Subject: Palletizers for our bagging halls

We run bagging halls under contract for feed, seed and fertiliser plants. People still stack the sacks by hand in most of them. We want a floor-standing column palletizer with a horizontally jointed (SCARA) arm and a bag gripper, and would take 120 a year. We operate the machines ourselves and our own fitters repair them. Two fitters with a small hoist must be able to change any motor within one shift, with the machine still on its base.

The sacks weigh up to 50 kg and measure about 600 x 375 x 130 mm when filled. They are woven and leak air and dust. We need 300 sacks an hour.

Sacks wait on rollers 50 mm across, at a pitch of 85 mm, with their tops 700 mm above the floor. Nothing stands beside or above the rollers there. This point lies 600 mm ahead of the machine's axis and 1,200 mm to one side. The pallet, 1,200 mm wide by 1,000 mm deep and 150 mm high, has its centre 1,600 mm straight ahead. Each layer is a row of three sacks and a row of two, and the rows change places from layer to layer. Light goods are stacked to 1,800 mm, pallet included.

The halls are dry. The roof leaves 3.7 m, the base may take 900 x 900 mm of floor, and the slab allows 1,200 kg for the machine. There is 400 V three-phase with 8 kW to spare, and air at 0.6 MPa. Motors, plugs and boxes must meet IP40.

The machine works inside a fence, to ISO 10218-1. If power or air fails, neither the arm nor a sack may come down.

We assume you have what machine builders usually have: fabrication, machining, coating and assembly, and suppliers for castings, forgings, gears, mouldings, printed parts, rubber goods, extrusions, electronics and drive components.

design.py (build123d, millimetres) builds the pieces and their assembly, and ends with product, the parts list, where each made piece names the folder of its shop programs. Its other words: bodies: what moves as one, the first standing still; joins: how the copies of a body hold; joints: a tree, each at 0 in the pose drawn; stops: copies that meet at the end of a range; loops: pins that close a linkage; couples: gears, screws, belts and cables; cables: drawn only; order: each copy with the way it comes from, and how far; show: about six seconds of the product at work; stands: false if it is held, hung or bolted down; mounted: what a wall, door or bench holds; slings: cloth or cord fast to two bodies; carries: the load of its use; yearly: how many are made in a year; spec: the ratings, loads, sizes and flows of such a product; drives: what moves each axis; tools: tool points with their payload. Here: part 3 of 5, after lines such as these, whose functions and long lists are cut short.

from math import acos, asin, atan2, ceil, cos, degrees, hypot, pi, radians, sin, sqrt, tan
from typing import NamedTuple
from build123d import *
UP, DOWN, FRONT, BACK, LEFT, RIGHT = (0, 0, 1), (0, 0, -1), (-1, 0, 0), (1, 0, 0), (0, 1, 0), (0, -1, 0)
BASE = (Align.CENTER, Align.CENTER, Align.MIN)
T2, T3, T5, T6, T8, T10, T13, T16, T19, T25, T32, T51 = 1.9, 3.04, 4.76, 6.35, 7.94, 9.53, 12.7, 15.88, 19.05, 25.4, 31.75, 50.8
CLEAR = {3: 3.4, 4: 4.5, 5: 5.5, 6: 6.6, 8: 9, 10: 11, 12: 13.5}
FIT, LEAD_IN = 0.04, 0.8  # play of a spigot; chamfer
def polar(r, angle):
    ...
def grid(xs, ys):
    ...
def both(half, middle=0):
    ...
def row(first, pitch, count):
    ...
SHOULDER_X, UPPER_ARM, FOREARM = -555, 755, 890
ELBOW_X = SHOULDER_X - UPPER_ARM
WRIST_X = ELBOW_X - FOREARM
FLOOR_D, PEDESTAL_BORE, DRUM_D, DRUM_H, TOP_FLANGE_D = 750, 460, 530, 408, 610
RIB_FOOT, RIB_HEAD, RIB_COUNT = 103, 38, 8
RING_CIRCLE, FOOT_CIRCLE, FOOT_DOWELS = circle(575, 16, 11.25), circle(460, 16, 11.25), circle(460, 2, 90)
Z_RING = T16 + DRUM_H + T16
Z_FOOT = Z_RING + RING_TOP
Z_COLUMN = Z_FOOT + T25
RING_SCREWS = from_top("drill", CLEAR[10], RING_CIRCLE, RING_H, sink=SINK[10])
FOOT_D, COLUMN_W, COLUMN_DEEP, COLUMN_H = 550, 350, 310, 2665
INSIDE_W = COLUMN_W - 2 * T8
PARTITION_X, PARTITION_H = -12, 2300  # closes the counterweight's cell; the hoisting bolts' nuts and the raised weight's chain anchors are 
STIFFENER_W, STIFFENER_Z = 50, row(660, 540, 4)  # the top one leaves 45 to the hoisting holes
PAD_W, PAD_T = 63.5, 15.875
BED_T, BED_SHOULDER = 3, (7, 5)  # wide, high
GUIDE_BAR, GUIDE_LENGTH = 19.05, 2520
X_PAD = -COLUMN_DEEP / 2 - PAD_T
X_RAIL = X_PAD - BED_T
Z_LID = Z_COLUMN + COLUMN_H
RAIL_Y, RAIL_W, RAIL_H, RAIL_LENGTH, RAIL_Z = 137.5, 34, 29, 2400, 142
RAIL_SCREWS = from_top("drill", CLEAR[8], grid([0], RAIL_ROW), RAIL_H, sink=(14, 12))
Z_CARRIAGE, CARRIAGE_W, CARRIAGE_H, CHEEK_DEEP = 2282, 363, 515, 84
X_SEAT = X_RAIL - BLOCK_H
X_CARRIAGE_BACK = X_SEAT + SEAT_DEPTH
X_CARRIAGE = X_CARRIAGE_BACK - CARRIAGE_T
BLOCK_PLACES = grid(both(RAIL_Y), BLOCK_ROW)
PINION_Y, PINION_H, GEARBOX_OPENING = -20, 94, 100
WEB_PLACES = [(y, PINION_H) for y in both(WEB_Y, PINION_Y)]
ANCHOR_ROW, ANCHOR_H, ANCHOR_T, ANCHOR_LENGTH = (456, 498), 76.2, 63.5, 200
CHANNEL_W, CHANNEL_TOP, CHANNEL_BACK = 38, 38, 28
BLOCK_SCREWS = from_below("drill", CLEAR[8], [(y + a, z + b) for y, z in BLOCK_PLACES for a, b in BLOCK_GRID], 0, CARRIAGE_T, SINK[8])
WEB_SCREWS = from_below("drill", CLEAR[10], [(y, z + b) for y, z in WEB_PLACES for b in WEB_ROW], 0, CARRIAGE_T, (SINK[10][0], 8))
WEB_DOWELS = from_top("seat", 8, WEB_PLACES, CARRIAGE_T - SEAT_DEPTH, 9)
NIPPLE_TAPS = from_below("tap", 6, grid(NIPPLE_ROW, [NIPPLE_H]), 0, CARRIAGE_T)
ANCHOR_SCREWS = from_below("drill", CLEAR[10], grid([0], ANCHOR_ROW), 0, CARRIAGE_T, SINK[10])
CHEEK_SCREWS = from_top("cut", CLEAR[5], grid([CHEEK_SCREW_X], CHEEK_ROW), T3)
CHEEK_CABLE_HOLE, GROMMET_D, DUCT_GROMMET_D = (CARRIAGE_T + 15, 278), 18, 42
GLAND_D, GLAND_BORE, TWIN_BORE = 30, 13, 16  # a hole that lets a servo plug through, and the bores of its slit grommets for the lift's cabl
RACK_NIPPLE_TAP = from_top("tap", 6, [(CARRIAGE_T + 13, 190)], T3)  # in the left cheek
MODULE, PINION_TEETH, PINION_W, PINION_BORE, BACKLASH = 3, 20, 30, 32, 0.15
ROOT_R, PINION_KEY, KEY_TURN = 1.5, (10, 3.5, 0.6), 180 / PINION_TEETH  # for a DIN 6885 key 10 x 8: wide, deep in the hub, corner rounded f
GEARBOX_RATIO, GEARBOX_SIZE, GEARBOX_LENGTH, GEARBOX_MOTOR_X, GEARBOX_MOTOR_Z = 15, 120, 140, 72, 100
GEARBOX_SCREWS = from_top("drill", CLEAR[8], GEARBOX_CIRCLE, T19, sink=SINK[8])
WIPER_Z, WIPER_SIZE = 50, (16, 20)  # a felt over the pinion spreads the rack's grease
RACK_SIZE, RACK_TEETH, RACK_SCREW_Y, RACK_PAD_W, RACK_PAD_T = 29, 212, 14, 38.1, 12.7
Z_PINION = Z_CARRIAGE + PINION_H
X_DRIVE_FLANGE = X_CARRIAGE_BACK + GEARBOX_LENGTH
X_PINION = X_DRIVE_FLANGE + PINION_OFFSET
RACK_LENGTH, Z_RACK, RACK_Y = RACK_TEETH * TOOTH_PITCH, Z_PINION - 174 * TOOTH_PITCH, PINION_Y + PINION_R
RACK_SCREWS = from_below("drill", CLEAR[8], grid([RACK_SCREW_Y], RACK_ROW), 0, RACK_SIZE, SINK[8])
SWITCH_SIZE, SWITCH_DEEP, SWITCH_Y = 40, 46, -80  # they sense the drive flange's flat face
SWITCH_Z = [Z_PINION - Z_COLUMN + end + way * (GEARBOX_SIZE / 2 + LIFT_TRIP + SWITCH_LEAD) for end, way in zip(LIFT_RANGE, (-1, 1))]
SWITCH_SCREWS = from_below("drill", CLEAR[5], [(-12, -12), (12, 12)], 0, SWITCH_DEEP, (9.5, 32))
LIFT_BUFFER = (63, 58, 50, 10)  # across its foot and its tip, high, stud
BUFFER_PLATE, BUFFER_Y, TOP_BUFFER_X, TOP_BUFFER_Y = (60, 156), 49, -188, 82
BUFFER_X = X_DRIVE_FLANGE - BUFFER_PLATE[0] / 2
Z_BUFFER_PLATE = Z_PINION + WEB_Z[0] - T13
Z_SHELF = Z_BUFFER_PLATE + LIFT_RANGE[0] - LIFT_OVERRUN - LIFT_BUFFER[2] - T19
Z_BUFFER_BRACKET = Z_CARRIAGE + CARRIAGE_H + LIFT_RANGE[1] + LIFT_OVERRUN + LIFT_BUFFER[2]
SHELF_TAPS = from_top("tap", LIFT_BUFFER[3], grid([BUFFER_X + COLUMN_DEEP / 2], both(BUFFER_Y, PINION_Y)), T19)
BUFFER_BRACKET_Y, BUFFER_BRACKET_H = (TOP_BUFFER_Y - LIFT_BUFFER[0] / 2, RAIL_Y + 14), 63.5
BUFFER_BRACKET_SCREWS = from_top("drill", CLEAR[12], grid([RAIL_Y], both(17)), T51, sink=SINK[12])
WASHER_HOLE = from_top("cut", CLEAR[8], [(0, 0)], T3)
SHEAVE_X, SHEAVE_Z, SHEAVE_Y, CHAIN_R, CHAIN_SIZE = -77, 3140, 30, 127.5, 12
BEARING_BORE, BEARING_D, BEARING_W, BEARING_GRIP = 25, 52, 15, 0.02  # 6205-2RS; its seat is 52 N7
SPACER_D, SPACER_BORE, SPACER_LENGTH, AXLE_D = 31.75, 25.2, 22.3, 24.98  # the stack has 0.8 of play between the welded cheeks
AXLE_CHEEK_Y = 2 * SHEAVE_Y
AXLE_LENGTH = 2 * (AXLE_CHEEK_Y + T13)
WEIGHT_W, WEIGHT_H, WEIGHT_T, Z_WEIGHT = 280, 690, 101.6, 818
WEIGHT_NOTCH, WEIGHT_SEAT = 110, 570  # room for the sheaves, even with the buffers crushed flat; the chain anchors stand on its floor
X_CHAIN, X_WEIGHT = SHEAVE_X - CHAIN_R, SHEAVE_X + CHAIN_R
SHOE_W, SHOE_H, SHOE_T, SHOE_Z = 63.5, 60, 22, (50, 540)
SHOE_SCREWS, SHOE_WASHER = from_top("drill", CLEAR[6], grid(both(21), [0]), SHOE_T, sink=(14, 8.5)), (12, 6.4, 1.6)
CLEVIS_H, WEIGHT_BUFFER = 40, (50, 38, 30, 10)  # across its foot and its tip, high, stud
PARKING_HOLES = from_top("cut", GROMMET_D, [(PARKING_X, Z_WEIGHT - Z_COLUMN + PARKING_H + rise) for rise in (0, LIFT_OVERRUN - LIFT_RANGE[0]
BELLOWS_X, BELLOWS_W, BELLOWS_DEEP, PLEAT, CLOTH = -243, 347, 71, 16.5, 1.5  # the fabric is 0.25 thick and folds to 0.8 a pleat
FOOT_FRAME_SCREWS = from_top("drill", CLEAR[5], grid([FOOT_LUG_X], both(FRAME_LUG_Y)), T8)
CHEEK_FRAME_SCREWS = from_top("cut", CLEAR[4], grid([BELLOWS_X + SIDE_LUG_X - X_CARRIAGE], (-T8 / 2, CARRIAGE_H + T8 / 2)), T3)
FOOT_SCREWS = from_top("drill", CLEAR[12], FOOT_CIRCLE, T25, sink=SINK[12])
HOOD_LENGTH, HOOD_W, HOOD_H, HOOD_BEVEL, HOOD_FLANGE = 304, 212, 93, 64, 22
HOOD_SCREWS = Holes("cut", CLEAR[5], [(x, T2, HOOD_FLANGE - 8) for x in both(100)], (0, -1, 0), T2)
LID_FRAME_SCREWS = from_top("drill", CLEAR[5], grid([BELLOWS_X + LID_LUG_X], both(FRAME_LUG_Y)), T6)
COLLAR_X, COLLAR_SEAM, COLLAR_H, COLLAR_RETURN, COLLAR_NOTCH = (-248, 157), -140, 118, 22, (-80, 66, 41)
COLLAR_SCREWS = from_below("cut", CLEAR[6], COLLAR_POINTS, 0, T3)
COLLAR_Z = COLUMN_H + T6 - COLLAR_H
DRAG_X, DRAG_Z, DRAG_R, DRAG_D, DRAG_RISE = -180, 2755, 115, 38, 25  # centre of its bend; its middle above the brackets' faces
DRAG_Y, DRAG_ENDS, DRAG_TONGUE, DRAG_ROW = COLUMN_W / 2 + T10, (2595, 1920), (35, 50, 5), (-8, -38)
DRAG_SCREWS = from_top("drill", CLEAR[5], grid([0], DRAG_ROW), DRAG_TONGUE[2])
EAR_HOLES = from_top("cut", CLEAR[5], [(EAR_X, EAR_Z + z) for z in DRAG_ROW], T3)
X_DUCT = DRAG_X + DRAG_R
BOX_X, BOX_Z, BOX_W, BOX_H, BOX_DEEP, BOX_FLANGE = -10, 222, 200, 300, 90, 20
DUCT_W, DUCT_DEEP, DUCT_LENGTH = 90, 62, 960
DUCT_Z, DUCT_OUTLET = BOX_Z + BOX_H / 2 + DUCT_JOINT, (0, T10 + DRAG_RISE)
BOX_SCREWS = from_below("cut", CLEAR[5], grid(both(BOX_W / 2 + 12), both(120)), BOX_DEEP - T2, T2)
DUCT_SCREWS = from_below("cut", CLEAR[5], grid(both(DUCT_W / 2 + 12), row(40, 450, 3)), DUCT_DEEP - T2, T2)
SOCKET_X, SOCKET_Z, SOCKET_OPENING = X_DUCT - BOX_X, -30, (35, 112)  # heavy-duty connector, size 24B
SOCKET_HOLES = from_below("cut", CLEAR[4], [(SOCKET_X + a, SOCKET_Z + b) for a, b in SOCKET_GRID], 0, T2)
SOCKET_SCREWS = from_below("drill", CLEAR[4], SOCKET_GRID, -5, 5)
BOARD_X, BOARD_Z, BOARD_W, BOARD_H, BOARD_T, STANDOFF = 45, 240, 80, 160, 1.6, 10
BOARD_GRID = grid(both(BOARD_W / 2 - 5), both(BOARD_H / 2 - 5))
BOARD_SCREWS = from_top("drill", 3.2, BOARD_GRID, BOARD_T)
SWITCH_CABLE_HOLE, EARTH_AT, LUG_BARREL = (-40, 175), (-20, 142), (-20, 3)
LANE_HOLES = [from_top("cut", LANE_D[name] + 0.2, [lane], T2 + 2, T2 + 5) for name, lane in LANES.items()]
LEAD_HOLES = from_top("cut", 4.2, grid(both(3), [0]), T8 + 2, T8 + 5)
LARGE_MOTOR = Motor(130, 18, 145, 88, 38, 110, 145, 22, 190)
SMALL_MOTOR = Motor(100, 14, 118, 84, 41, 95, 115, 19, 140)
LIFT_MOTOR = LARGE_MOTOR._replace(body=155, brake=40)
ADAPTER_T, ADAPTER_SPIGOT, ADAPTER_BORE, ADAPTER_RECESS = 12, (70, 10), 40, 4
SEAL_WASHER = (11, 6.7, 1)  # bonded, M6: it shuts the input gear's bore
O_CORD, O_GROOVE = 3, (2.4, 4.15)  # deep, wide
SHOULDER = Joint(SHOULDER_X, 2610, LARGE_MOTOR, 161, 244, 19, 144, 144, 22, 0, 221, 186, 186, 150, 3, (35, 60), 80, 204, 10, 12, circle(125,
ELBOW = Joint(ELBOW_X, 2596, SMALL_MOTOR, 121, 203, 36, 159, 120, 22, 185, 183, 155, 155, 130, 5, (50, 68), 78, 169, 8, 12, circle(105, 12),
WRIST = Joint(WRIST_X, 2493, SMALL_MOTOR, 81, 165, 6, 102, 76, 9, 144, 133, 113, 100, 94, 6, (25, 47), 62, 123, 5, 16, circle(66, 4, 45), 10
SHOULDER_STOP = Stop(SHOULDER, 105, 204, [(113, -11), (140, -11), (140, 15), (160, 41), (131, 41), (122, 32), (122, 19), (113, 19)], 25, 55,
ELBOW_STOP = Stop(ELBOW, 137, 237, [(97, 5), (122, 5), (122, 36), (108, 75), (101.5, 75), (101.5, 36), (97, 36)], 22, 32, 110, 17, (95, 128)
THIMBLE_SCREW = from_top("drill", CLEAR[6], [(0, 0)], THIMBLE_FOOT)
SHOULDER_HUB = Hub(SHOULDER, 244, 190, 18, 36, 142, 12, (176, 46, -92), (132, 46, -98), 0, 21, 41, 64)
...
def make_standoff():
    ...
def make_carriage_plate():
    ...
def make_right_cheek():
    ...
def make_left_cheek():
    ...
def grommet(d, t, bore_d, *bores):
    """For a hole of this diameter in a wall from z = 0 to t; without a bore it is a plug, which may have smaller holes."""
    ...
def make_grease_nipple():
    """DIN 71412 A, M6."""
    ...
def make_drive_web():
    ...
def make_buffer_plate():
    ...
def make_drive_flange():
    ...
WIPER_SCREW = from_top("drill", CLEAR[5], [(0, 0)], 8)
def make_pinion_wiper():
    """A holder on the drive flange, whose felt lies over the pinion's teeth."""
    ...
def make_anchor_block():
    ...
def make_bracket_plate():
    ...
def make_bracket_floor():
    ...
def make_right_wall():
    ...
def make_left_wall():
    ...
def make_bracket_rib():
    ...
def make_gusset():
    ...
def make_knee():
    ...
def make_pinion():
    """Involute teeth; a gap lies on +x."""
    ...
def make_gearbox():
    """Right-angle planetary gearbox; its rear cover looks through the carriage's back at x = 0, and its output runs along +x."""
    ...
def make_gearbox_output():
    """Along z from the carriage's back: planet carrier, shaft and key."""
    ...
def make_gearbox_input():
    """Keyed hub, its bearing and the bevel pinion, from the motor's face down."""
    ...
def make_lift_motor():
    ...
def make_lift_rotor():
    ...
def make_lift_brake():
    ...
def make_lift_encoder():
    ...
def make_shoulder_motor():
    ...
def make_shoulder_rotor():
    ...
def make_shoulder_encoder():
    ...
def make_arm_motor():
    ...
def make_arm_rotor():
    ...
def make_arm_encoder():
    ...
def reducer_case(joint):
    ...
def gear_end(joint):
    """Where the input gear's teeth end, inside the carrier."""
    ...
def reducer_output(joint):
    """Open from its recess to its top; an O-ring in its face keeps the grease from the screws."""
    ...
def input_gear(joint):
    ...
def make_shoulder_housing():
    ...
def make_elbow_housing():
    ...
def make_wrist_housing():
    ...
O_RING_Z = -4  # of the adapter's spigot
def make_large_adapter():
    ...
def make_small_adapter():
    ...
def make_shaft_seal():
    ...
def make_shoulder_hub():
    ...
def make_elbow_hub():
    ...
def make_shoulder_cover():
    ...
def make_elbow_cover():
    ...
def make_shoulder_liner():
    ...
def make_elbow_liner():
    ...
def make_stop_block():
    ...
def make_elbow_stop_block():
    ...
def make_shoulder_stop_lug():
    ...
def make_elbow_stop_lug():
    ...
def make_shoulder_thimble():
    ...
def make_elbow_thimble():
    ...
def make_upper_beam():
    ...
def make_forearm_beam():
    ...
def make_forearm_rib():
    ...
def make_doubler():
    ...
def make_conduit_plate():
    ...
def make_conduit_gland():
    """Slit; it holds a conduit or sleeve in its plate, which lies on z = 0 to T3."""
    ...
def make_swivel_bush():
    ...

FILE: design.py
def spout(hub):
    """Down z from its journal in the upper arm, and round the corner toward +x; the sleeve's end is glued into its cuff."""
    inner, r, (groove_d, groove), collar = hub.sleeve / 2 - 0.5, JOURNAL_D / 2, JOURNAL_GROOVE, -SWIVEL_FLANGE - JOURNAL_PLAY
    with BuildPart() as pipe:
        turned([(inner, SPOUT_R - hub.drop), (inner + SPOUT_WALL, SPOUT_R - hub.drop), (inner + SPOUT_WALL, collar - 6), (r + 2, collar - 1), (r + 2, collar), (r, collar), (r, SWIVEL_H),
                (groove_d / 2, SWIVEL_H), (groove_d / 2, SWIVEL_H + groove), (r, SWIVEL_H + groove), (r, JOURNAL_TOP - LEAD_IN), (r - LEAD_IN, JOURNAL_TOP), (inner, JOURNAL_TOP)])
        with BuildSketch(Plane.XY.offset(SPOUT_R - hub.drop)):
            Circle(inner + SPOUT_WALL)
            Circle(inner, mode=Mode.SUBTRACT)
        revolve(axis=Axis((SPOUT_R, 0, SPOUT_R - hub.drop), RIGHT), revolution_arc=90)
        rod(hub.sleeve + 2 * SPOUT_WALL, (SPOUT_R, 0, -hub.drop), BACK, SPOUT_CUFF + SPOUT_WALL)
        rod(2 * inner, (SPOUT_R, 0, -hub.drop), BACK, SPOUT_WALL, Mode.SUBTRACT)
        rod(hub.sleeve + LINER_PLAY, (SPOUT_R + SPOUT_WALL, 0, -hub.drop), BACK, SPOUT_CUFF, Mode.SUBTRACT)
    return pipe.part


def make_shoulder_spout():
    return spout(SHOULDER_HUB)


def make_elbow_spout():
    return spout(ELBOW_HUB)


def make_spout_clip():
    """DIN 471, 25 x 1.2."""
    with BuildPart() as clip:
        turned([(JOURNAL_GROOVE[0] / 2, 0), (15, 0), (15, 1.2), (JOURNAL_GROOVE[0] / 2, 1.2)])
        block((0, 20), both(1.5), (0, 1.2), Mode.SUBTRACT)
    return clip.part


def motor_socket(joint):
    """The face of a joint motor's socket: from the axis, above the floor."""
    reach, height = joint.motor.socket
    return reach, joint.z + joint.seat + ADAPTER_T + height


def motor_conduit(joint, distance, beam_z):
    """Two-part polyamide conduit that is shut over the wires: up z from the beam's face, then along +x to its keyed plug."""
    (socket, height), start = motor_socket(joint), -4
    rise, reach = height - beam_z - BEAM_H, distance - socket
    with BuildPart() as hose:
        with BuildLine(Plane.XZ) as path:
            FilletPolyline((0, start), (0, rise), (reach, rise), radius=CONDUIT_R)
        with BuildSketch(Plane.XY.offset(start)):
            Circle(CONDUIT_D / 2)
            Circle(CONDUIT_BORE / 2, mode=Mode.SUBTRACT)
        sweep(path=path.line)
        with Locations(Location(Plane((reach, 0, rise), z_dir=FRONT))):
            Cone(PLUG_D / 2, CONDUIT_D / 2 + 1, 14, align=BASE)
            Cylinder(CONDUIT_BORE / 2, 14, align=BASE, mode=Mode.SUBTRACT)
    return hose.part

# ================================================================ Wrist
def wrist_flange_profile():
    """A recess in its neck takes the reducer's output as its pilot."""
    r, neck, seat, (pilot_d, recess), (groove_d, groove) = FLANGE_D / 2, NECK_D / 2, (WRIST.output_d + FIT) / 2, TOOL_PILOT, NECK_GROOVE
    pocket_d, pocket = FLANGE_POCKET
    return [(0, FLANGE_LOW + recess), (pilot_d / 2, FLANGE_LOW + recess), (pilot_d / 2, FLANGE_LOW + LEAD_IN), (pilot_d / 2 + LEAD_IN, FLANGE_LOW),
            (r - LEAD_IN, FLANGE_LOW), (r, FLANGE_LOW + LEAD_IN), (r, FLANGE_TOP - LEAD_IN), (r - LEAD_IN, FLANGE_TOP), (groove_d / 2, FLANGE_TOP),
            (groove_d / 2, FLANGE_TOP + groove), (neck, FLANGE_TOP + groove), (neck, NECK_TOP - LEAD_IN), (neck - LEAD_IN, NECK_TOP),
            (seat + LEAD_IN, NECK_TOP), (seat, NECK_TOP - LEAD_IN), (seat, 0), (pocket_d / 2, 0), (pocket_d / 2, -pocket), (0, -pocket)]


def make_wrist_flange():
    with BuildPart() as flange:
        turned(wrist_flange_profile())
        drill(FLANGE_SCREWS, *FLANGE_HOLES, *FLANGE_PORT)
    return flange.part


def tube_flange_profile():
    spigot, top = (TOOL_PILOT[0] - FIT) / 2, TUBE_FLANGE_T + TOOL_PILOT[1] - 1
    return [(TUBE_FLANGE_BORE / 2, 0), (TUBE_FLANGE_D / 2, 0), (TUBE_FLANGE_D / 2, TUBE_FLANGE_T), (spigot, TUBE_FLANGE_T), (spigot, top - LEAD_IN),
            (spigot - LEAD_IN, top), (TUBE_FLANGE_BORE / 2, top)]


def make_tube_flange():
    with BuildPart() as flange:
        turned(tube_flange_profile())
        drill(TOOL_SCREWS, TOOL_DOWEL_HOLE)
    return flange.part


def make_wrist_tube():
    return disc(TUBE_D, TUBE_D - 2 * TUBE_WALL, TUBE_LENGTH)


def make_tube_foot():
    with BuildPart() as foot:
        with BuildSketch():
            RectangleRounded(*TUBE_FOOT, 12)
            Circle(TUBE_FLANGE_BORE / 2, mode=Mode.SUBTRACT)
        extrude(amount=T10)
        drill(TUBE_FOOT_SCREWS, TUBE_FOOT_ACCESS)
    return foot.part


# ================================================================ Gripper
def make_gripper_plate():
    with BuildPart() as deck:
        with BuildSketch():
            RectangleRounded(*DECK, DECK_CORNER)
            Circle(TUBE_FLANGE_BORE / 2, mode=Mode.SUBTRACT)
            with Locations(VALVE_AT):  # the valves' ports look through this window
                RectangleRounded(*VALVE_WINDOW, 6, mode=Mode.SUBTRACT)
            with Locations(*grid(both(PRESS_X), [0])):
                RectangleRounded(PRESS_BODY[0] + 2, PRESS_BODY[1] + 2, 4, mode=Mode.SUBTRACT)
        extrude(amount=T13)
        drill(DECK_CROSS, DECK_FORKS, *DECK_TAPS)
    return deck.part


def make_cross_beam():
    with BuildPart() as bar:
        block(both(CROSS_W / 2), both(CROSS_LENGTH / 2), (-CROSS_H, 0))
        drill(*CROSS_TAPS, PRESS_SCREWS)
    return bar.part


def make_pillow_block():
    """KP005, hanging from its foot; the shaft runs along x."""
    with BuildPart() as housing:
        block(both(10), both(56), (PILLOW_H - PILLOW_FOOT, PILLOW_H))
        block(both(10), both(30), (0, PILLOW_H))
        rod(60, (-10, 0, 0), BACK, 20)
        rod(34.06, (-12, 0, 0), BACK, 24, Mode.SUBTRACT)
        rod(40.2, (-4.1, 0, 0), BACK, 8.2, Mode.SUBTRACT)
        drill(PILLOW_SCREWS)
    return housing.part


def make_pillow_insert():
    with BuildPart() as ring:
        rod(34, (-10, 0, 0), BACK, 30)
        rod(40, (-4, 0, 0), BACK, 8)
        rod(JAW_SHAFT_D + 0.02, (-10, 0, 0), BACK, 30, Mode.SUBTRACT)
        drill(PILLOW_SET._replace(depth=6))
    return ring.part


def keyseats():
    """Of the jaw shaft, on its +y side: between the centres of their round ends; those of the arms run out at the shaft's ends."""
    r = JAW_KEY[0] / 2
    return [*((side * (JAW_SHAFT_END - ARM_KEY_LENGTH + r), side * (JAW_SHAFT_END + 1)) for side in (-1, 1)), both(LEVER_KEY_LENGTH / 2 - r, LEVER_KEY_X)]


def jaw_shaft_profile():
    r, end = (JAW_SHAFT_D - SHAFT_PLAY) / 2, JAW_SHAFT_END
    return [(0, -end), (r - LEAD_IN, -end), (r, LEAD_IN - end), (r, end - LEAD_IN), (r - LEAD_IN, end), (0, end)]


def make_jaw_shaft():
    with BuildPart() as shaft:
        turned(jaw_shaft_profile())
        for a, b in keyseats():
            with BuildSketch(Plane((0, KEYSEAT_FLOOR, (a + b) / 2), x_dir=UP, z_dir=LEFT)):
                SlotCenterToCenter(abs(b - a), JAW_KEY[0])
            extrude(amount=JAW_KEY[1], mode=Mode.SUBTRACT)
        drill(*JAW_SHAFT_TAPS)
    return shaft.part


def make_arm_key():
    """Form AB: square at x = 0, round at its other end."""
    wide, high = JAW_KEY
    with BuildPart() as feather:
        block((wide / 2 - ARM_KEY_LENGTH, 0), both(wide / 2), (0, high))
        rod(wide, (wide / 2 - ARM_KEY_LENGTH, 0, 0), UP, high)
    return feather.part


def make_lever_key():
    with BuildPart() as feather:
        with BuildSketch():
            SlotOverall(LEVER_KEY_LENGTH, JAW_KEY[0])
        extrude(amount=JAW_KEY[1])
    return feather.part


def slit_hub(shaft_bore, screw):
    """The bore with its keyway above, its slit below, and the screw's hole across the slit."""
    drill(shaft_bore, screw)
    block(both(JAW_KEYWAY[0] / 2), (0, JAW_KEYWAY[1]), (0, shaft_bore.depth), Mode.SUBTRACT)
    block(both(CLAMP_SLIT / 2), (-CLAMP_LUG, 0), (0, shaft_bore.depth), Mode.SUBTRACT)


def swing_arm_blank():
    """x points outward from the shaft, y up."""
    with BuildPart() as arm:
        extrude(outline([(0, 0), *ARM_OUTLINE, (-JAW_HUB, -CLAMP_LUG), (-JAW_HUB, 0)]), T16, dir=UP)
        rod(2 * JAW_HUB, (0, 0, 0), UP, T16)
        fillet([e for e in arm.edges().filter_by(Axis.Z) if e.center().X > ARM_INNER - 1 and e.center().Y > BAR_Z[0]], 20)
        fillet([e for e in arm.edges().filter_by(Axis.Z) if e.center().X < 0 and e.center().Y < -JAW_HUB], 2)
    return arm.part


def make_swing_arm():
    with BuildPart() as arm:
        add(swing_arm_blank())
        slit_hub(ARM_BORE, ARM_CLAMP)
        drill(ARM_TAPS)
    return arm.part


def jaw_lever_blank():
    angle, lean = LEVER_SHUT, degrees(acos((JAW_HUB - LEVER_EYE) / LEVER_R))
    hub, eye = polar(JAW_HUB, angle - lean), [tuple(Vector(LEVER_PIN) + polar(LEVER_EYE, angle + s * lean))[:2] for s in (-1, 1)]
    with BuildPart() as lever:
        with BuildSketch() as face:
            with BuildLine():
                Line(hub, eye[0])
                CenterArc(LEVER_PIN, LEVER_EYE, angle - lean, 2 * lean)
                Polyline(eye[1], (-JAW_HUB, 0), (-JAW_HUB, -CLAMP_LUG), (JAW_HUB, -CLAMP_LUG), (JAW_HUB, 0))
                CenterArc((0, 0), JAW_HUB, 0, angle - lean)
            make_face()
            fillet(face.vertices().group_by(Axis.Y)[0], 2)
        extrude(amount=LEVER_T, dir=UP)
    return lever.part


def make_jaw_lever():
    with BuildPart() as lever:
        add(jaw_lever_blank())
        block(both(LEVER_R), (LEVER_STEP, LEVER_R + LEVER_EYE), (T16, LEVER_T), Mode.SUBTRACT)
        slit_hub(LEVER_BORE, LEVER_CLAMP)
        drill(LEVER_PIN_HOLE)
    return lever.part


def make_lever_bush():
    return disc(BUSH_D + BUSH_GRIP, PIN_D + BUSH_GRIP, BUSH_LENGTH)


def make_finger_bar():
    return panel(both(BAR_LENGTH / 2), both(BAR_W / 2), BAR_T, *BAR_HOLES)


FINGER_MIDDLE = [(0, FINGER_T / 2), *grid([FINGER_TOP - FINGER_LOW - FINGER_T / 2], (FINGER_T / 2, FINGER_TIP))]


def make_finger():
    """x runs down the jaw, z inward under the bag."""
    with BuildPart() as finger:
        extrude(folded(FINGER_MIDDLE, FINGER_T, FINGER_R), FINGER_W / 2, both=True)
        fillet(finger.edges().filter_by(Axis.X).group_by(Axis.Z)[-1], FINGER_TIP_R)
        drill(FINGER_SCREWS)
    return finger.part


PISTON, ROD_FORK = (108, 128), 36


def make_jaw_cylinder():
    """From its rear eye along +y; ports, switches and the lock that catches the rod when it is out lie underneath."""
    low = -CYLINDER_SIZE / 2
    with BuildPart() as barrel:
        block(both(CYLINDER_SIZE / 2), CYLINDER_BODY, both(CYLINDER_SIZE / 2))
        chamfer(barrel.edges().filter_by(Axis.Y), 8)
        block(both(8), (0, CYLINDER_BODY[0]), both(12))
        rod(24, (-8, 0, 0), BACK, 16)
        rod(35, (0, CYLINDER_BODY[1], 0), LEFT, 4)
        for x, y in CYLINDER_PORTS:
            rod(12, (x, y, low), DOWN, 6)
        rod(24, (-10, CYLINDER_BODY[1] - 15, low), DOWN, 12)
        block(both(4), both(STROKE / 2 + 6, CYLINDER_SENSOR), (low - 6, low))
        rod(PIN_D, (-8, 0, 0), BACK, 16, Mode.SUBTRACT)
        rod(CYLINDER_BORE + 0.06, (0, PISTON[0] - STROKE, 0), LEFT, PISTON[1] - PISTON[0] + STROKE, Mode.SUBTRACT)
        rod(20.06, (0, PISTON[1], 0), LEFT, 60, Mode.SUBTRACT)
    return barrel.part


def make_jaw_piston():
    with BuildPart() as piston:
        rod(CYLINDER_BORE, (0, PISTON[0], 0), LEFT, PISTON[1] - PISTON[0])
        rod(20, (0, PISTON[1], 0), LEFT, CYLINDER_LENGTH - ROD_FORK - PISTON[1])
        block(both(FORK_W / 2), (CYLINDER_LENGTH - ROD_FORK, CYLINDER_LENGTH), both(12))
        rod(24, (-FORK_W / 2, CYLINDER_LENGTH, 0), BACK, FORK_W)
        block(both(FORK_GAP / 2), (CYLINDER_LENGTH - 24, CYLINDER_LENGTH + 12), both(12), Mode.SUBTRACT)
        rod(PIN_D, (-FORK_W / 2, CYLINDER_LENGTH, 0), BACK, FORK_W, Mode.SUBTRACT)
    return piston.part


def make_cylinder_fork():
    with BuildPart() as fork:
        block(both(FORK_W / 2), both(FORK_DEEP / 2), (-FORK_H, 0))
        block(both(FORK_GAP / 2), both(FORK_DEEP / 2), (-FORK_H, -FORK_WEB), Mode.SUBTRACT)
        block(both(FORK_W / 2), (FORK_DEEP / 2 - FORK_RELIEF[0], FORK_DEEP / 2), (-FORK_H, -FORK_RELIEF[1]), Mode.SUBTRACT)
        drill(*FORK_HOLES)
    return fork.part


CLIP_Z = FORK_W + 0.3


def pin_profile():
    r, (head_d, head), (groove_d, groove) = (PIN_D - PIN_PLAY) / 2, PIN_HEAD, CLIP_GROOVE
    tip = CLIP_Z + groove + PIN_TIP
    return [(0, -head), (head_d / 2, -head), (head_d / 2, 0), (r, 0), (r, CLIP_Z), (groove_d / 2, CLIP_Z), (groove_d / 2, CLIP_Z + groove), (r, CLIP_Z + groove),
            (r, tip - LEAD_IN), (r - LEAD_IN, tip), (0, tip)]


def make_clevis_pin():
    with BuildPart() as pin:
        turned(pin_profile())
    return pin.part


PRESS_RODS, PRESS_PORTS, PRESS_PISTON = both(39), ((-6, -20), (6, -118)), (PRESS_TOP - 12, 14)  # the piston's top and its height


def make_press_cylinder():
    """Guided compact cylinder, bore 32; its switch lies in a groove at the top."""
    (thick, wide, high), (top, piston) = PRESS_BODY, PRESS_PISTON
    with BuildPart() as body:
        block(both(thick / 2), both(wide / 2), (PRESS_LOW, PRESS_TOP))
        chamfer(body.edges().filter_by(Axis.Z), 3)
        for x, z in PRESS_PORTS:
            rod(12, (x, wide / 2, z), LEFT, 4)
        rod(32.06, (0, 0, top), DOWN, piston + PRESS_STROKE, Mode.SUBTRACT)
        for y in (0, *PRESS_RODS):
            rod(16.06, (0, y, PRESS_TOP - 4 if y else top), DOWN, high, Mode.SUBTRACT)
        drill(*PRESS_TAPS)
    return body.part


def make_press_piston():
    (thick, wide, _), (top, piston) = PRESS_BODY, PRESS_PISTON
    with BuildPart() as ram:
        block(both(thick / 2 - 2), both(wide / 2 - 1), (PRESS_LOW - PRESS_PLATE, PRESS_LOW - 2))
        for y, end in ((0, top), *grid(PRESS_RODS, [PRESS_TOP - 5])):
            rod(16, (0, y, end), DOWN, end - PRESS_LOW + 2)
        rod(32, (0, 0, top), DOWN, piston)
        drill(PRESS_PLATE_TAPS)
    return ram.part


def make_press_pad():
    with BuildPart() as pad:
        with BuildSketch():
            RectangleRounded(*PRESS_PAD, 25)
        extrude(amount=T5)
        drill(PAD_SCREWS)
    return pad.part


def make_valve_block():
    """Two 5/2 valves on one manifold, with a coil at each end; their outlets look down."""
    long, wide, high = VALVE_SIZE
    with BuildPart() as valves:
        block(both(long / 2), both(wide / 2), (0, 8))
        for y in both(10.5):
            block(both(long / 2), both(9.5, y), (8, high))
        for y in both(28):
            rod(CLEAR[4], (0, y, 0), UP, 8, Mode.SUBTRACT)
    return valves.part


# ================================================================ Standard parts
def cap_screw(d, length):
    """ISO 4762."""
    head, across = {3: (5.5, 2.5), 4: (7, 3), 5: (8.5, 4), 6: (10, 5), 8: (13, 6), 10: (16, 8), 12: (18, 10)}[d]
    with BuildPart() as screw:
        turned([(0, -length), (d / 2, -length), (d / 2, 0), (head / 2, 0), (head / 2, d), (0, d)])
        with BuildSketch(Plane.XY.offset(d)):
            RegularPolygon(across / 2, 6, major_radius=False)
        extrude(amount=-0.55 * d, mode=Mode.SUBTRACT)
    return screw.part


def button_screw(d, length):
    """ISO 7380."""
    head, high, across = {4: (7.6, 2.2, 2.5), 5: (9.5, 2.75, 3), 6: (10.5, 3.3, 4), 8: (14, 4.4, 5)}[d]
    with BuildPart() as screw:
        turned([(0, -length), (d / 2, -length), (d / 2, 0), (head / 2, 0), (head / 2, 0.3 * high), (0.32 * head, high), (0, high)])
        with BuildSketch(Plane.XY.offset(high)):
            RegularPolygon(across / 2, 6, major_radius=False)
        extrude(amount=-0.6 * high, mode=Mode.SUBTRACT)
    return screw.part


def set_screw(d, length):
    """ISO 4026."""
    with BuildPart() as screw:
        rod(d, (0, 0, 0), DOWN, length)
        with BuildSketch():
            RegularPolygon(d / 4, 6, major_radius=False)
        extrude(amount=-d / 2, mode=Mode.SUBTRACT)
    return screw.part


def hex_nut(d, across, high):
    with BuildPart() as nut:
        with BuildSketch():
            RegularPolygon(across / 2, 6, major_radius=False)
            Circle(d / 2, mode=Mode.SUBTRACT)
        extrude(amount=high)
    return nut.part


def make_e_clip():
    """DIN 6799, 9."""
    with BuildPart() as clip:
        turned([(4.5, 0), (9.25, 0), (9.25, 1.1), (4.5, 1.1)])
        block((0, 10), both(3.8), (0, 1.1), Mode.SUBTRACT)
    return clip.part


def o_ring(bore_d):
    with BuildPart() as ring:
        Torus((bore_d + O_CORD) / 2, O_CORD / 2)
    return ring.part


# ================================================================ Where the pieces stand
def place(at, up=UP, x=BACK):
    return Location(Plane(at, x_dir=x, z_dir=up))


def side_on(x, y, z):
    """A plate that is seen from the right: its x runs backward, its y up."""
    return place((x, y, z), RIGHT)


def face_on(x, y, z):
    """A plate whose underside is seen from the front: its x runs to the left, its y up."""
    return place((x, y, z), BACK, LEFT)


def facing_front(x, y, z):
    return place((x, y, z), FRONT, RIGHT)


def heads(wheres, holes, lift=0):
    """The screws that go into these holes of each copy."""
    way = Vector(holes.along)
    return [where * Location(Plane(Vector(mouth) + way * (holes.sink[1] - lift), z_dir=-way)) for where in wheres for mouth in holes.mouths]


def turned_round(holes):
    """The same through holes, entered from their other end."""
    way = Vector(holes.along)
    return holes._replace(mouths=[tuple(Vector(mouth) + way * holes.depth) for mouth in holes.mouths], along=tuple(-way))


def axis_of(joint):
    return Pos(joint.x, 0, joint.z)


def motor_on(joint, turn=0):
    return axis_of(joint) * Location((0, 0, joint.seat + ADAPTER_T), turn)


def case_screws(joint):
    return heads([axis_of(joint)], joint.case_screws)


def stop_lug_on(stop):
    return axis_of(stop.joint) * Rot(0, 0, stop.angle) * side_on(0, T25 / 2, 0)


def stop_block_on(stop):
    return axis_of(stop.joint) * Location((0, 0, stop.block_low), stop.angle + 180)


def thimbles_on(stop):
    return [stop_block_on(stop) * end for end in stop.ends]


def hub_on(hub):
    return axis_of(hub.joint) * Rot(0, 0, hub.turn)


def jaw_cylinder_on(way):
    """Of the jaw on this side of the gripper."""
    return Location((WRIST_X, 0, Z_GRIPPER), 90 - 90 * way) * Pos(CYLINDER_X, CYLINDER_Y, CYLINDER_Z) * Rot(CYLINDER_SLOPE, 0, 0)


def under_gear(joint, gap=0):
    return axis_of(joint) * place((0, 0, gear_end(joint) - gap), DOWN)


def pilot_ring(joint):
    return joint.pilot_d - 5, axis_of(joint) * Pos(0, 0, joint.flange[1] + 2 + O_GROOVE[1] / 2)


def face_ring(joint):
    return joint.spigot_d + 5, axis_of(joint) * Pos(0, 0, O_GROOVE[0] / 2)


JOINTS, HUBS, STOPS = (SHOULDER, ELBOW, WRIST), (SHOULDER_HUB, ELBOW_HUB), (SHOULDER_STOP, ELBOW_STOP)
FLIP = Rot(180, 0, 0)
Z_CARRIAGE_TOP, Z_WEIGHT_SEAT = Z_CARRIAGE + CARRIAGE_H, Z_WEIGHT + WEIGHT_SEAT
Z_ANCHOR_SEAT = Z_CARRIAGE_TOP - CHANNEL_TOP
Z_WALL, X_RACK_PAD = Z_BRACKET + T10 + BRACKET_WALL_H / 2, PARTITION_X - RACK_PAD_T
X_LIFT_MOTOR, Z_LIFT_MOTOR = X_CARRIAGE_BACK + GEARBOX_MOTOR_X, Z_PINION + GEARBOX_MOTOR_Z
X_CONDUITS = (SHOULDER_X - SHOULDER_CONDUIT, ELBOW_X + ELBOW_CONDUIT, WRIST_X + WRIST_CONDUIT)
POSTS = heads([Pos(SHOULDER_X, 0, Z_BRACKET)], BRACKET_POST_TAP) + heads([Pos(ELBOW_X, 0, Z_FORE_BEAM)], FORE_POST_TAP)

if __name__ == "__main__":
    ring, foot, carriage = Pos(0, 0, Z_RING), Pos(0, 0, Z_FOOT), face_on(X_CARRIAGE, 0, Z_CARRIAGE)
    rails = [facing_front(X_RAIL, y, Z_COLUMN + RAIL_Z) for y in both(RAIL_Y)]
    rack = face_on(X_RACK_PAD - BED_T - RACK_SIZE, RACK_Y, Z_RACK)
    switches = [face_on(PARTITION_X - SWITCH_DEEP, SWITCH_Y, Z_COLUMN + z) for z in SWITCH_Z]
    shoes = [place((X_WEIGHT, side * WEIGHT_W / 2, Z_WEIGHT + z), (0, side, 0)) for side in (-1, 1) for z in SHOE_Z]
    anchors = [Pos(x, y, z) for x, z in ((X_WEIGHT, Z_WEIGHT_SEAT), (X_CHAIN, Z_ANCHOR_SEAT)) for y in both(SHEAVE_Y)]
    cell_corners = Pos(-COLUMN_DEEP / 2, -INSIDE_W / 2, 0), Pos(-COLUMN_DEEP / 2, INSIDE_W / 2, T10) * FLIP
    lid, shelf = Pos(0, 0, Z_LID), Pos(-COLUMN_DEEP / 2, 0, Z_SHELF)
    buffer_brackets = [place((X_PAD, 0, Z_BUFFER_BRACKET + BUFFER_BRACKET_H / 2), FRONT, way) for way in (RIGHT, LEFT)]
    left_collar, right_collar = (side_on(0, y, Z_COLUMN + COLLAR_Z) for y in (COLUMN_W / 2 + T3, -COLUMN_W / 2))
    noses = [place((0, side * (COLUMN_W / 2 + T3), Z_COLUMN + COLLAR_Z + COLLAR_H / 2), (0, -side, 0)) for side in (1, -1)]
    sheaves = [side_on(SHEAVE_X, y, SHEAVE_Z) for y in both(SHEAVE_Y)]
    hood_sides = [Location((SHEAVE_X, 0, Z_LID + T6), turn) * side_on(0, -HOOD_W / 2, 0) for turn in (0, 180)]
    frames = [Pos(BELLOWS_X, 0, z) for z in (Z_COLUMN, Z_CARRIAGE - T8, Z_CARRIAGE_TOP, Z_LID - T5)]
    drag_ends = [place((x, DRAG_Y, z), LEFT, FRONT) for x, z in zip(both(DRAG_R, DRAG_X), DRAG_ENDS)]
    duct, box = side_on(X_DUCT, COLUMN_W / 2 + DUCT_DEEP, Z_COLUMN + DUCT_Z), side_on(BOX_X, COLUMN_W / 2 + BOX_DEEP, Z_COLUMN + BOX_Z)
    duct_cap = Pos(X_DUCT, COLUMN_W / 2, Z_COLUMN + DUCT_Z + DUCT_LENGTH - T2)
    left_side, left_wall = side_on(0, COLUMN_W / 2, Z_COLUMN), Pos(SHOULDER_X, WALL_Y, Z_WALL)
    arm_connector = left_wall * place((ARM_SOCKET_AT[0], BRACKET_WALL_T / 2, ARM_SOCKET_AT[1]), LEFT)
    earth = left_side * Pos(*EARTH_AT) * FLIP
    connector = box * Pos(SOCKET_X, SOCKET_Z, 0)
    board = place((BOARD_X, COLUMN_W / 2 + STANDOFF, Z_COLUMN + BOARD_Z), LEFT, FRONT)
    right_cheek, left_cheek = side_on(X_CARRIAGE, -CARRIAGE_W / 2, Z_CARRIAGE), side_on(X_CARRIAGE, CARRIAGE_W / 2 + T3, Z_CARRIAGE)
    lift_motor = Location((X_LIFT_MOTOR, PINION_Y, Z_LIFT_MOTOR), 90)
    drive_flange = face_on(X_DRIVE_FLANGE, PINION_Y, Z_PINION)
    wiper = drive_flange * Pos(0, WIPER_Z, T19)
    in_mesh = Rot(0, 0, 180 / PINION_TEETH)
    shoulder, elbow, wrist = map(axis_of, JOINTS)
    motors = [motor_on(SHOULDER, 180), motor_on(ELBOW), motor_on(WRIST)]
    seats = [axis_of(joint) * Pos(0, 0, joint.seat) for joint in JOINTS]
    spouts = [Location((x, 0, Z_UPPER_BEAM), hub.turn) for x, hub in zip(X_CONDUITS, HUBS)]
    covers = [shoulder * Pos(0, 0, -SHOULDER_HUB.depth - T3), elbow * Pos(0, 0, -ELBOW_HUB.depth - T3)]
    beams = Z_UPPER_BEAM, Z_UPPER_BEAM, Z_FORE_BEAM
    plates = [*(Pos(x, 0, z + BEAM_H) for x, z in zip(X_CONDUITS, beams)), Pos(X_CONDUITS[2], 0, Z_FORE_BEAM) * FLIP]
    half_turn = Rot(0, 0, 180)
    tube_flange, tube_foot, gripper = Pos(WRIST_X, 0, Z_TUBE_FLANGE), Pos(WRIST_X, 0, Z_TUBE - T10), Pos(WRIST_X, 0, Z_GRIPPER)
    sides = [gripper, gripper * half_turn]
    jaws = [side * Pos(0, JAW_Y, JAW_Z) for side in sides]
    pillows = [jaw * Location((way * CROSS_X, 0, 0), 90 - 90 * way) for jaw in jaws for way in (-1, 1)]
    levers = [jaw * face_on(CYLINDER_X - T16 / 2, 0, 0) for jaw in jaws]
    fingers = [(x, jaw * place((x, ARM_INNER - BAR_T, FINGER_TOP), RIGHT, DOWN)) for jaw in jaws for x in FINGER_ROW]
    cylinders = [jaw_cylinder_on(way) for way in (1, -1)]
    pins = [cylinder * place((FORK_W / 2, y, 0), FRONT, UP) for cylinder in cylinders for y in (0, CYLINDER_LENGTH)]
    presses = [gripper * Pos(x, 0, 0) for x in both(PRESS_X)]
    cross_beams = [side * Pos(CROSS_X, 0, 0) for side in sides[::-1]]
    pads = [side * Pos(PAD_X, 0, PRESS_LOW - PRESS_PLATE - T5) for side in sides[::-1]]
    valves = gripper * Pos(*VALVE_AT, T13)
    washers = [*(place((SHEAVE_X, side * AXLE_LENGTH / 2, SHEAVE_Z), (0, side, 0)) for side in (-1, 1)), face_on(X_PINION + PINION_W, PINION_Y, Z_PINION),
               *(jaw * place((way * JAW_SHAFT_END, 0, 0), (way, 0, 0), UP) for jaw in jaws for way in (-1, 1))]
    swing_arms = [jaw * face_on(x - T16 / 2, 0, 0) for jaw in jaws for x in both(ARM_X)]

    def copies(piece, wheres):
        return [where * piece for where in wheres]

    assembly = Compound(children=[
        Location() * make_floor_flange(),  # Floor flange-1
        Pos(0, 0, T16) * make_drum(),  # Drum-1
        *copies(make_pedestal_rib(), [Rot(0, 0, a) * side_on(DRUM_D / 2, T10 / 2, T16) for a in row(0, 360 / RIB_COUNT, RIB_COUNT)]),  # Pedestal rib

        Pos(0, 0, T16 + DRUM_H) * make_top_flange(),  # Top flange-1
        ring * make_ring(),  # Ring-1
        *copies(cap_screw(10, 60), heads([ring], RING_SCREWS)),  # Ring screw
        *copies(disc(10, 0, 30), [Pos(x, y, Z_FOOT - 14) for x, y in FOOT_DOWELS]),  # Foot dowel
        foot * make_foot_plate(),  # Foot plate-1
        *copies(cap_screw(12, 30), heads([foot], FOOT_SCREWS)),  # Foot screw
        side_on(0, -INSIDE_W / 2, Z_COLUMN) * make_right_side(),  # Right side-1
        left_side * make_left_side(),  # Left side-1
        face_on(COLUMN_DEEP / 2 - T8, 0, Z_COLUMN) * make_back_plate(),  # Back plate-1
        face_on(PARTITION_X, 0, Z_COLUMN) * make_partition(),  # Partition-1
        *copies(make_stiffener(), [Pos(0, 0, Z_COLUMN + z) * corner for corner in cell_corners for z in STIFFENER_Z]),  # Stiffener
        shelf * make_buffer_shelf(),  # Buffer shelf-1
        *copies(make_rail_pad(), [facing_front(X_PAD + PAD_T, (PAD_W - COLUMN_W) / 2, Z_COLUMN), face_on(X_PAD, (COLUMN_W - PAD_W) / 2, Z_COLUMN)]),  # Rail pad
        face_on(X_RACK_PAD, RACK_Y + RACK_SCREW_Y, Z_RACK) * make_rack_pad(),  # Rack pad-1
        *copies(make_weight_guide(), [Pos(X_WEIGHT, y, Z_COLUMN) for y in both((INSIDE_W - GUIDE_BAR) / 2)]),  # Weight guide
        side_on(X_DUCT, DRAG_Y, DRAG_ENDS[1]) * make_drag_chain_pad(),  # Drag chain pad-1
        *copies(make_rail_bed(), [facing_front(X_PAD, -RAIL_Y, Z_COLUMN + RAIL_Z), place((X_PAD, RAIL_Y, Z_COLUMN + RAIL_Z + RAIL_LENGTH), FRONT, LEFT)]),  # Rail bed
        facing_front(X_RACK_PAD, RACK_Y, Z_RACK) * make_rack_bed(),  # Rack bed-1
        *copies(make_rail(), rails),  # Rail
        *copies(cap_screw(8, 35), heads(rails, RAIL_SCREWS)),  # Rail screw
        rack * make_rack(),  # Rack-1
        *copies(cap_screw(8, 35), heads([rack], RACK_SCREWS)),  # Rack screw
        Pos(X_WEIGHT, 0, Z_COLUMN) * rubber_buffer(*WEIGHT_BUFFER),  # Buffer-1
        *copies(make_buffer_bracket(), buffer_brackets),  # Buffer bracket
        *copies(cap_screw(12, 50), heads(buffer_brackets, BUFFER_BRACKET_SCREWS)),  # Buffer bracket screw
        *copies(rubber_buffer(*LIFT_BUFFER), heads([shelf], SHELF_TAPS) + [Pos(TOP_BUFFER_X, y, Z_BUFFER_BRACKET) * FLIP for y in both(TOP_BUFFER_Y)]),  # Lift buffer
        *copies(make_overtravel_switch(), switches),  # Overtravel switch
        *copies(cap_screw(5, 20), heads(switches, SWITCH_SCREWS)),  # Switch screw
        face_on(X_WEIGHT - WEIGHT_T / 2, 0, Z_WEIGHT) * make_counterweight(),  # Counterweight-1
        *copies(make_weight_shoe(), shoes),  # Weight shoe
        *copies(disc(*SHOE_WASHER), heads(shoes, SHOE_SCREWS)),  # Shoe washer
        *copies(cap_screw(6, 25), heads(shoes, SHOE_SCREWS, SHOE_WASHER[2])),  # Shoe screw
        *copies(make_chain_anchor(), anchors),  # Chain anchor
        *copies(hex_nut(12, 18, 6), anchors),  # Lock nut
        lid * make_lid(),  # Lid-1
        *copies(make_axle_cheek(), [side_on(SHEAVE_X, y, SHEAVE_Z) for y in (-AXLE_CHEEK_Y, AXLE_CHEEK_Y + T13)]),  # Axle cheek
        left_collar * make_left_collar(),  # Left collar-1
        right_collar * make_right_collar(),  # Right collar-1
        noses[0] * make_left_collar_nose(),  # Left collar nose-1
        noses[1] * make_right_collar_nose(),  # Right collar nose-1
        *copies(button_screw(6, 10), heads([right_collar], turned_round(COLLAR_SCREWS)) + heads([left_collar], COLLAR_SCREWS)),  # Collar screw
        *copies(make_sheave(), sheaves),  # Sheave
        *copies(disc(BEARING_D, 33.7, BEARING_W), [s * Pos(0, 0, -BEARING_W / 2) for s in sheaves]),  # Bearing outer ring
        *copies(disc(33.6, BEARING_BORE, BEARING_W), [s * Pos(0, 0, -BEARING_W / 2) for s in sheaves]),  # Bearing inner ring
        *copies(make_circlip(), [s * Pos(0, 0, BEARING_W / 2) for s in sheaves]),  # Circlip
        *copies(make_sheave_spacer(), [s * Pos(0, 0, z) for s in sheaves for z in (BEARING_W / 2, -BEARING_W / 2 - SPACER_LENGTH)]),  # Sheave spacer
        side_on(SHEAVE_X, 0, SHEAVE_Z) * make_sheave_axle(),  # Sheave axle-1
        *copies(make_end_washer(), washers),  # End washer
        *copies(cap_screw(8, 16), heads(washers, WASHER_HOLE)),  # End screw
        Pos(SHEAVE_X, 0, Z_LID + T6 + HOOD_H - T2) * make_hood(),  # Hood-1
        *copies(make_hood_side(), hood_sides),  # Hood side
        *copies(button_screw(5, 8), heads(hood_sides, HOOD_SCREWS)),  # Hood screw
        frames[0] * make_foot_frame(),  # Foot frame-1
        *copies(make_carriage_frame(), frames[1:3]),  # Carriage frame
        frames[3] * make_bellows_frame(),  # Bellows frame-1
        *copies(button_screw(5, 16), heads(frames[:1], FOOT_FRAME_SCREWS)),  # Foot frame screw
        *copies(button_screw(4, 10), heads([right_cheek], CHEEK_FRAME_SCREWS) + heads([left_cheek], turned_round(CHEEK_FRAME_SCREWS))),  # Side frame screw
        *copies(button_screw(5, 12), heads([lid], LID_FRAME_SCREWS)),  # Frame screw
        frames[0] * Pos(0, 0, T8) * make_lower_bellows(),  # Lower bellows-1
        frames[2] * Pos(0, 0, T8) * make_upper_bellows(),  # Upper bellows-1
        *copies(make_drag_chain_bracket(), drag_ends),  # Drag chain bracket
        *copies(button_screw(5, 12), heads(drag_ends[1:], DRAG_SCREWS)),  # Drag chain screw
        *copies(button_screw(5, 16), heads(drag_ends[:1], DRAG_SCREWS)),  # Ear screw
        *copies(hex_nut(5, 8, 6.2), heads([left_cheek], EAR_HOLES)),  # Ear nut
        left_side * Pos(*SWITCH_CABLE_HOLE, T8) * FLIP * grommet(GROMMET_D, T8, 0, LEAD_HOLES),  # Column grommet-1
        *copies(grommet(GROMMET_D, T8, 0), [left_side * Pos(mouth) * FLIP for mouth in PARKING_HOLES.mouths]),  # Parking plug
        earth * make_earth_lug(),  # Earth lug-1
        earth * Pos(0, 0, 1) * button_screw(6, 8),  # Earth screw-1
        duct_cap * make_duct_cap(),  # Duct cap-1
        duct_cap * Pos(*DUCT_OUTLET) * grommet(DUCT_GROMMET_D, T2, 0, *LANE_HOLES),  # Duct grommet-1
        duct * make_cable_duct(),  # Cable duct-1
        *copies(button_screw(5, 8), heads([duct], DUCT_SCREWS)),  # Duct screw
        box * make_junction_box(),  # Junction box-1
        Pos(BOX_X, COLUMN_W / 2, Z_COLUMN + BOX_Z - BOX_H / 2) * make_box_floor(),  # Box floor-1
        Pos(BOX_X, COLUMN_W / 2, Z_COLUMN + BOX_Z + BOX_H / 2 - T2) * make_box_roof(),  # Box roof-1
        Pos(X_DUCT, COLUMN_W / 2, Z_COLUMN + BOX_Z + BOX_H / 2) * make_duct_seal(),  # Duct seal-1
        *copies(button_screw(5, 8), heads([box], BOX_SCREWS)),  # Box screw
        connector * make_base_connector(),  # Base connector-1
        *copies(cap_screw(4, 12), heads([connector], SOCKET_SCREWS)),  # Connector screw
        *copies(hex_nut(4, 7, 3.2), heads([box], turned_round(SOCKET_HOLES))),  # Connector nut
        *copies(make_standoff(), [board * Pos(x, y, -STANDOFF) for x, y in BOARD_GRID]),  # Standoff
        board * make_interface_board(),  # Interface board-1
        *copies(cap_screw(3, 6), heads([board], BOARD_SCREWS)),  # Board screw

        carriage * make_carriage_plate(),  # Carriage plate-1
        Pos(SHOULDER_X, 0, Z_BRACKET) * make_bracket_floor(),  # Bracket floor-1
        Pos(SHOULDER_X, 0, Z_BRACKET_TOP - T10) * make_bracket_plate(),  # Bracket plate-1
        left_wall * make_left_wall(),  # Left wall-1
        arm_connector * make_arm_connector(),  # Arm connector-1
        *copies(cap_screw(4, 12), heads([arm_connector], ARM_SOCKET_SCREWS)),  # Arm connector screw
        Pos(SHOULDER_X, -WALL_Y, Z_WALL) * FLIP * make_right_wall(),  # Right wall-1
        *copies(make_bracket_rib(), [*(Pos(SHOULDER_X, 0, z + T10) * FLIP for z in BRACKET_RIB_Z), *(Pos(SHOULDER_X, 0, z) for z in BRACKET_RIB_Z)]),  # Bracket rib
        *copies(make_gusset(), [side_on(X_CARRIAGE, y, Z_BRACKET_TOP) for y in (T19 - BRACKET_W / 2, BRACKET_W / 2)]),  # Gusset
        *copies(make_knee(), [side_on(X_CARRIAGE, y, Z_BRACKET) for y in (T19 - BRACKET_W / 2, BRACKET_W / 2)]),  # Knee
        shoulder * make_shoulder_hub(),  # Shoulder hub-1
        covers[0] * make_shoulder_cover(),  # Shoulder cover-1
        covers[1] * make_elbow_cover(),  # Elbow cover-1
        *copies(button_screw(4, 10), heads(covers[:1], SHOULDER_HUB.cover_screws) + heads(covers[1:], ELBOW_HUB.cover_screws)),  # Cover screw
        *copies(make_guide_block(), [facing_front(X_RAIL, y, Z_CARRIAGE + z) for y, z in BLOCK_PLACES]),  # Guide block
        *copies(cap_screw(8, 25), heads([carriage], BLOCK_SCREWS)),  # Block screw
        right_cheek * make_right_cheek(),  # Right cheek-1
        left_cheek * make_left_cheek(),  # Left cheek-1
        *copies(button_screw(5, 10), heads([right_cheek], CHEEK_SCREWS) + heads([left_cheek], turned_round(CHEEK_SCREWS))),  # Cheek screw
        *copies(make_grease_nipple(), heads([carriage], NIPPLE_TAPS) + heads([left_cheek], turned_round(RACK_NIPPLE_TAP))),  # Grease nipple
        face_on(X_CARRIAGE_BACK, 0, Z_CARRIAGE_TOP - ANCHOR_H) * make_anchor_block(),  # Anchor block-1
        *copies(cap_screw(10, 30), heads([carriage], ANCHOR_SCREWS)),  # Anchor screw
        *copies(make_drive_web(), [face_on(X_SEAT, y, Z_PINION) for y, _ in WEB_PLACES]),  # Drive web
        drive_flange * make_drive_flange(),  # Drive flange-1
        Pos(BUFFER_X, PINION_Y, Z_BUFFER_PLATE) * make_buffer_plate(),  # Buffer plate-1
        *copies(cap_screw(10, 30), heads([carriage], WEB_SCREWS)),  # Web screw
        *copies(disc(8, 0, 20), heads([carriage], WEB_DOWELS, -WEB_DOWELS.depth)),  # Web dowel
        wiper * make_pinion_wiper(),  # Pinion wiper-1
        heads([wiper], WIPER_SCREW)[0] * cap_screw(5, 16),  # Wiper screw-1
        Pos(X_CARRIAGE_BACK, PINION_Y, Z_PINION) * make_gearbox(),  # Gearbox-1
        face_on(X_CARRIAGE_BACK, PINION_Y, Z_PINION) * in_mesh * Rot(0, 0, KEY_TURN) * make_gearbox_output(),  # Gearbox output-1
        lift_motor * make_gearbox_input(),  # Gearbox input-1
        *copies(cap_screw(8, 25), heads([drive_flange], GEARBOX_SCREWS)),  # Gearbox screw
        face_on(X_PINION, PINION_Y, Z_PINION) * in_mesh * make_pinion(),  # Pinion-1
        lift_motor * make_lift_motor(),  # Lift motor-1
        lift_motor * make_lift_rotor(),  # Lift rotor-1
        lift_motor * make_lift_brake(),  # Lift brake-1
        lift_motor * make_lift_encoder(),  # Lift encoder-1
        *copies(cap_screw(8, 30), heads([lift_motor], LIFT_MOTOR.screws)),  # Lift motor screw

        shoulder * make_shoulder_housing(),  # Shoulder housing-1
        Pos(SHOULDER_X, 0, Z_UPPER_BEAM) * make_upper_beam(),  # Upper beam-1
        elbow * make_elbow_housing(),  # Elbow housing-1
        hub_on(ELBOW_HUB) * make_elbow_hub(),  # Elbow hub-1
        Pos(ELBOW_X, 0, Z_FORE_BEAM) * make_forearm_beam(),  # Forearm beam-1
        *copies(make_forearm_rib(), [*(Pos(ELBOW_X, 0, z + T6) * FLIP for z in FORE_RIB_Z), *(Pos(ELBOW_X, 0, z) for z in FORE_RIB_Z)]),  # Forearm rib
        Pos(ELBOW_X, 0, Z_FORE_BEAM - T16) * make_doubler(),  # Doubler-1
        wrist * make_wrist_housing(),  # Wrist housing-1
        shoulder * reducer_case(SHOULDER),  # Shoulder reducer-1
        shoulder * reducer_output(SHOULDER),  # Shoulder output-1
        shoulder * half_turn * input_gear(SHOULDER),  # Shoulder input gear-1
        pilot_ring(SHOULDER)[1] * o_ring(pilot_ring(SHOULDER)[0]),  # Shoulder O-ring-1
        face_ring(SHOULDER)[1] * o_ring(face_ring(SHOULDER)[0]),  # Shoulder face ring-1
        *copies(cap_screw(10, 40), case_screws(SHOULDER)),  # Shoulder case screw
        *copies(cap_screw(10, 50), heads([shoulder], SHOULDER_HUB.screws)),  # Shoulder output screw
        under_gear(SHOULDER, SEAL_WASHER[2]) * cap_screw(6, 55),  # Shoulder gear screw-1
        elbow * reducer_case(ELBOW),  # Elbow reducer-1
        elbow * reducer_output(ELBOW),  # Elbow output-1
        elbow * input_gear(ELBOW),  # Elbow input gear-1
        pilot_ring(ELBOW)[1] * o_ring(pilot_ring(ELBOW)[0]),  # Elbow O-ring-1
        face_ring(ELBOW)[1] * o_ring(face_ring(ELBOW)[0]),  # Elbow face ring-1
        *copies(cap_screw(8, 30), case_screws(ELBOW)),  # Elbow case screw
        *copies(cap_screw(8, 35), heads([elbow], ELBOW_HUB.screws)),  # Elbow output screw
        under_gear(ELBOW, SEAL_WASHER[2]) * cap_screw(6, 35),  # Elbow gear screw-1
        wrist * reducer_case(WRIST),  # Wrist reducer-1
        wrist * reducer_output(WRIST),  # Wrist output-1
        wrist * input_gear(WRIST),  # Wrist input gear-1
        pilot_ring(WRIST)[1] * o_ring(pilot_ring(WRIST)[0]),  # Wrist O-ring-1
        face_ring(WRIST)[1] * o_ring(face_ring(WRIST)[0]),  # Wrist face ring-1
        *copies(cap_screw(5, 30), case_screws(WRIST)),  # Wrist case screw
        *copies(cap_screw(10, 35), heads([wrist], FLANGE_SCREWS)),  # Wrist output screw
        under_gear(WRIST, SEAL_WASHER[2]) * cap_screw(6, 30),  # Wrist gear screw-1
        *copies(disc(*SEAL_WASHER), map(under_gear, JOINTS)),  # Seal washer
        stop_lug_on(SHOULDER_STOP) * make_shoulder_stop_lug(),  # Shoulder stop lug-1
        stop_lug_on(ELBOW_STOP) * make_elbow_stop_lug(),  # Elbow stop lug-1
        stop_block_on(SHOULDER_STOP) * make_stop_block(),  # Stop block-1
        stop_block_on(ELBOW_STOP) * make_elbow_stop_block(),  # Elbow stop block-1
        *copies(make_shoulder_thimble(), thimbles_on(SHOULDER_STOP)),  # Shoulder thimble
        *copies(make_elbow_thimble(), thimbles_on(ELBOW_STOP)),  # Elbow thimble
        *copies(button_screw(6, 16), [screw for stop in STOPS for screw in heads(thimbles_on(stop), THIMBLE_SCREW)]),  # Thimble screw
        hub_on(SHOULDER_HUB) * Pos(0, 0, SHOULDER_HUB.slot[2]) * make_shoulder_liner(),  # Shoulder liner-1
        hub_on(ELBOW_HUB) * Pos(0, 0, ELBOW_HUB.slot[2]) * make_elbow_liner(),  # Elbow liner-1
        *copies(make_swivel_bush(), spouts),  # Swivel bush
        *copies(button_screw(4, 10), heads(spouts, SWIVEL_SCREWS)),  # Swivel screw
        spouts[0] * make_shoulder_spout(),  # Shoulder spout-1
        spouts[1] * make_elbow_spout(),  # Elbow spout-1
        *copies(make_spout_clip(), [where * Pos(0, 0, SWIVEL_H + 0.05) for where in spouts]),  # Spout clip
        *copies(make_spring_post(), POSTS),  # Spring post
        *copies(set_screw(6, 8), [heads([axis_of(joint)], hole, -0.2)[0] for joint, hole in (*((joint, joint.grease_hole) for joint in JOINTS), (WRIST, FLANGE_PORT[1]))]),  # Grease plug
        *copies(set_screw(10, 10), [plug for hub in HUBS for plug in heads([hub_on(hub)], hub.grease_taps)]),  # Hub plug
        seats[0] * make_large_adapter(),  # Large adapter-1
        *copies(make_small_adapter(), seats[1:]),  # Small adapter
        *copies(make_shaft_seal(), seats),  # Shaft seal
        *copies(o_ring(ADAPTER_SPIGOT[0] - 5), [seat * Pos(0, 0, O_RING_Z) for seat in seats]),  # Adapter O-ring
        motors[0] * make_shoulder_motor(),  # Shoulder motor-1
        motors[0] * make_shoulder_rotor(),  # Shoulder rotor-1
        motors[0] * make_shoulder_encoder(),  # Shoulder encoder-1
        *copies(make_arm_motor(), motors[1:]),  # Arm motor
        *copies(make_arm_rotor(), motors[1:]),  # Arm rotor
        *copies(make_arm_encoder(), motors[1:]),  # Arm encoder
        *copies(cap_screw(8, 40), heads(motors[:1], LARGE_MOTOR.screws)),  # Shoulder motor screw
        *copies(cap_screw(8, 35), heads(motors[1:], SMALL_MOTOR.screws)),  # Arm motor screw
        *copies(make_conduit_plate(), plates),  # Conduit plate
        *copies(make_conduit_gland(), plates[:-1]),  # Conduit gland
        left_cheek * Pos(*CHEEK_CABLE_HOLE, T3) * FLIP * grommet(GLAND_D, T3, GLAND_BORE),  # Grommet-1
        plates[-1] * grommet(GLAND_D, T3, TWIN_BORE),  # Wrist grommet-1
        *copies(button_screw(4, 8), heads(plates, PLATE_SCREWS)),  # Plate screw
        plates[0] * motor_conduit(SHOULDER, SHOULDER_CONDUIT, Z_UPPER_BEAM),  # Shoulder motor conduit-1
        plates[1] * half_turn * motor_conduit(ELBOW, ELBOW_CONDUIT, Z_UPPER_BEAM),  # Elbow motor conduit-1
        plates[2] * half_turn * motor_conduit(WRIST, WRIST_CONDUIT, Z_FORE_BEAM),  # Wrist motor conduit-1

        wrist * make_wrist_flange(),  # Wrist flange-1
        tube_flange * Pos(*TOOL_DOWEL[0], 6) * disc(8, 0, 16),  # Tool dowel-1
        tube_flange * make_tube_flange(),  # Tube flange-1
        *copies(cap_screw(8, 16), heads([tube_flange], TOOL_SCREWS)),  # Tool screw
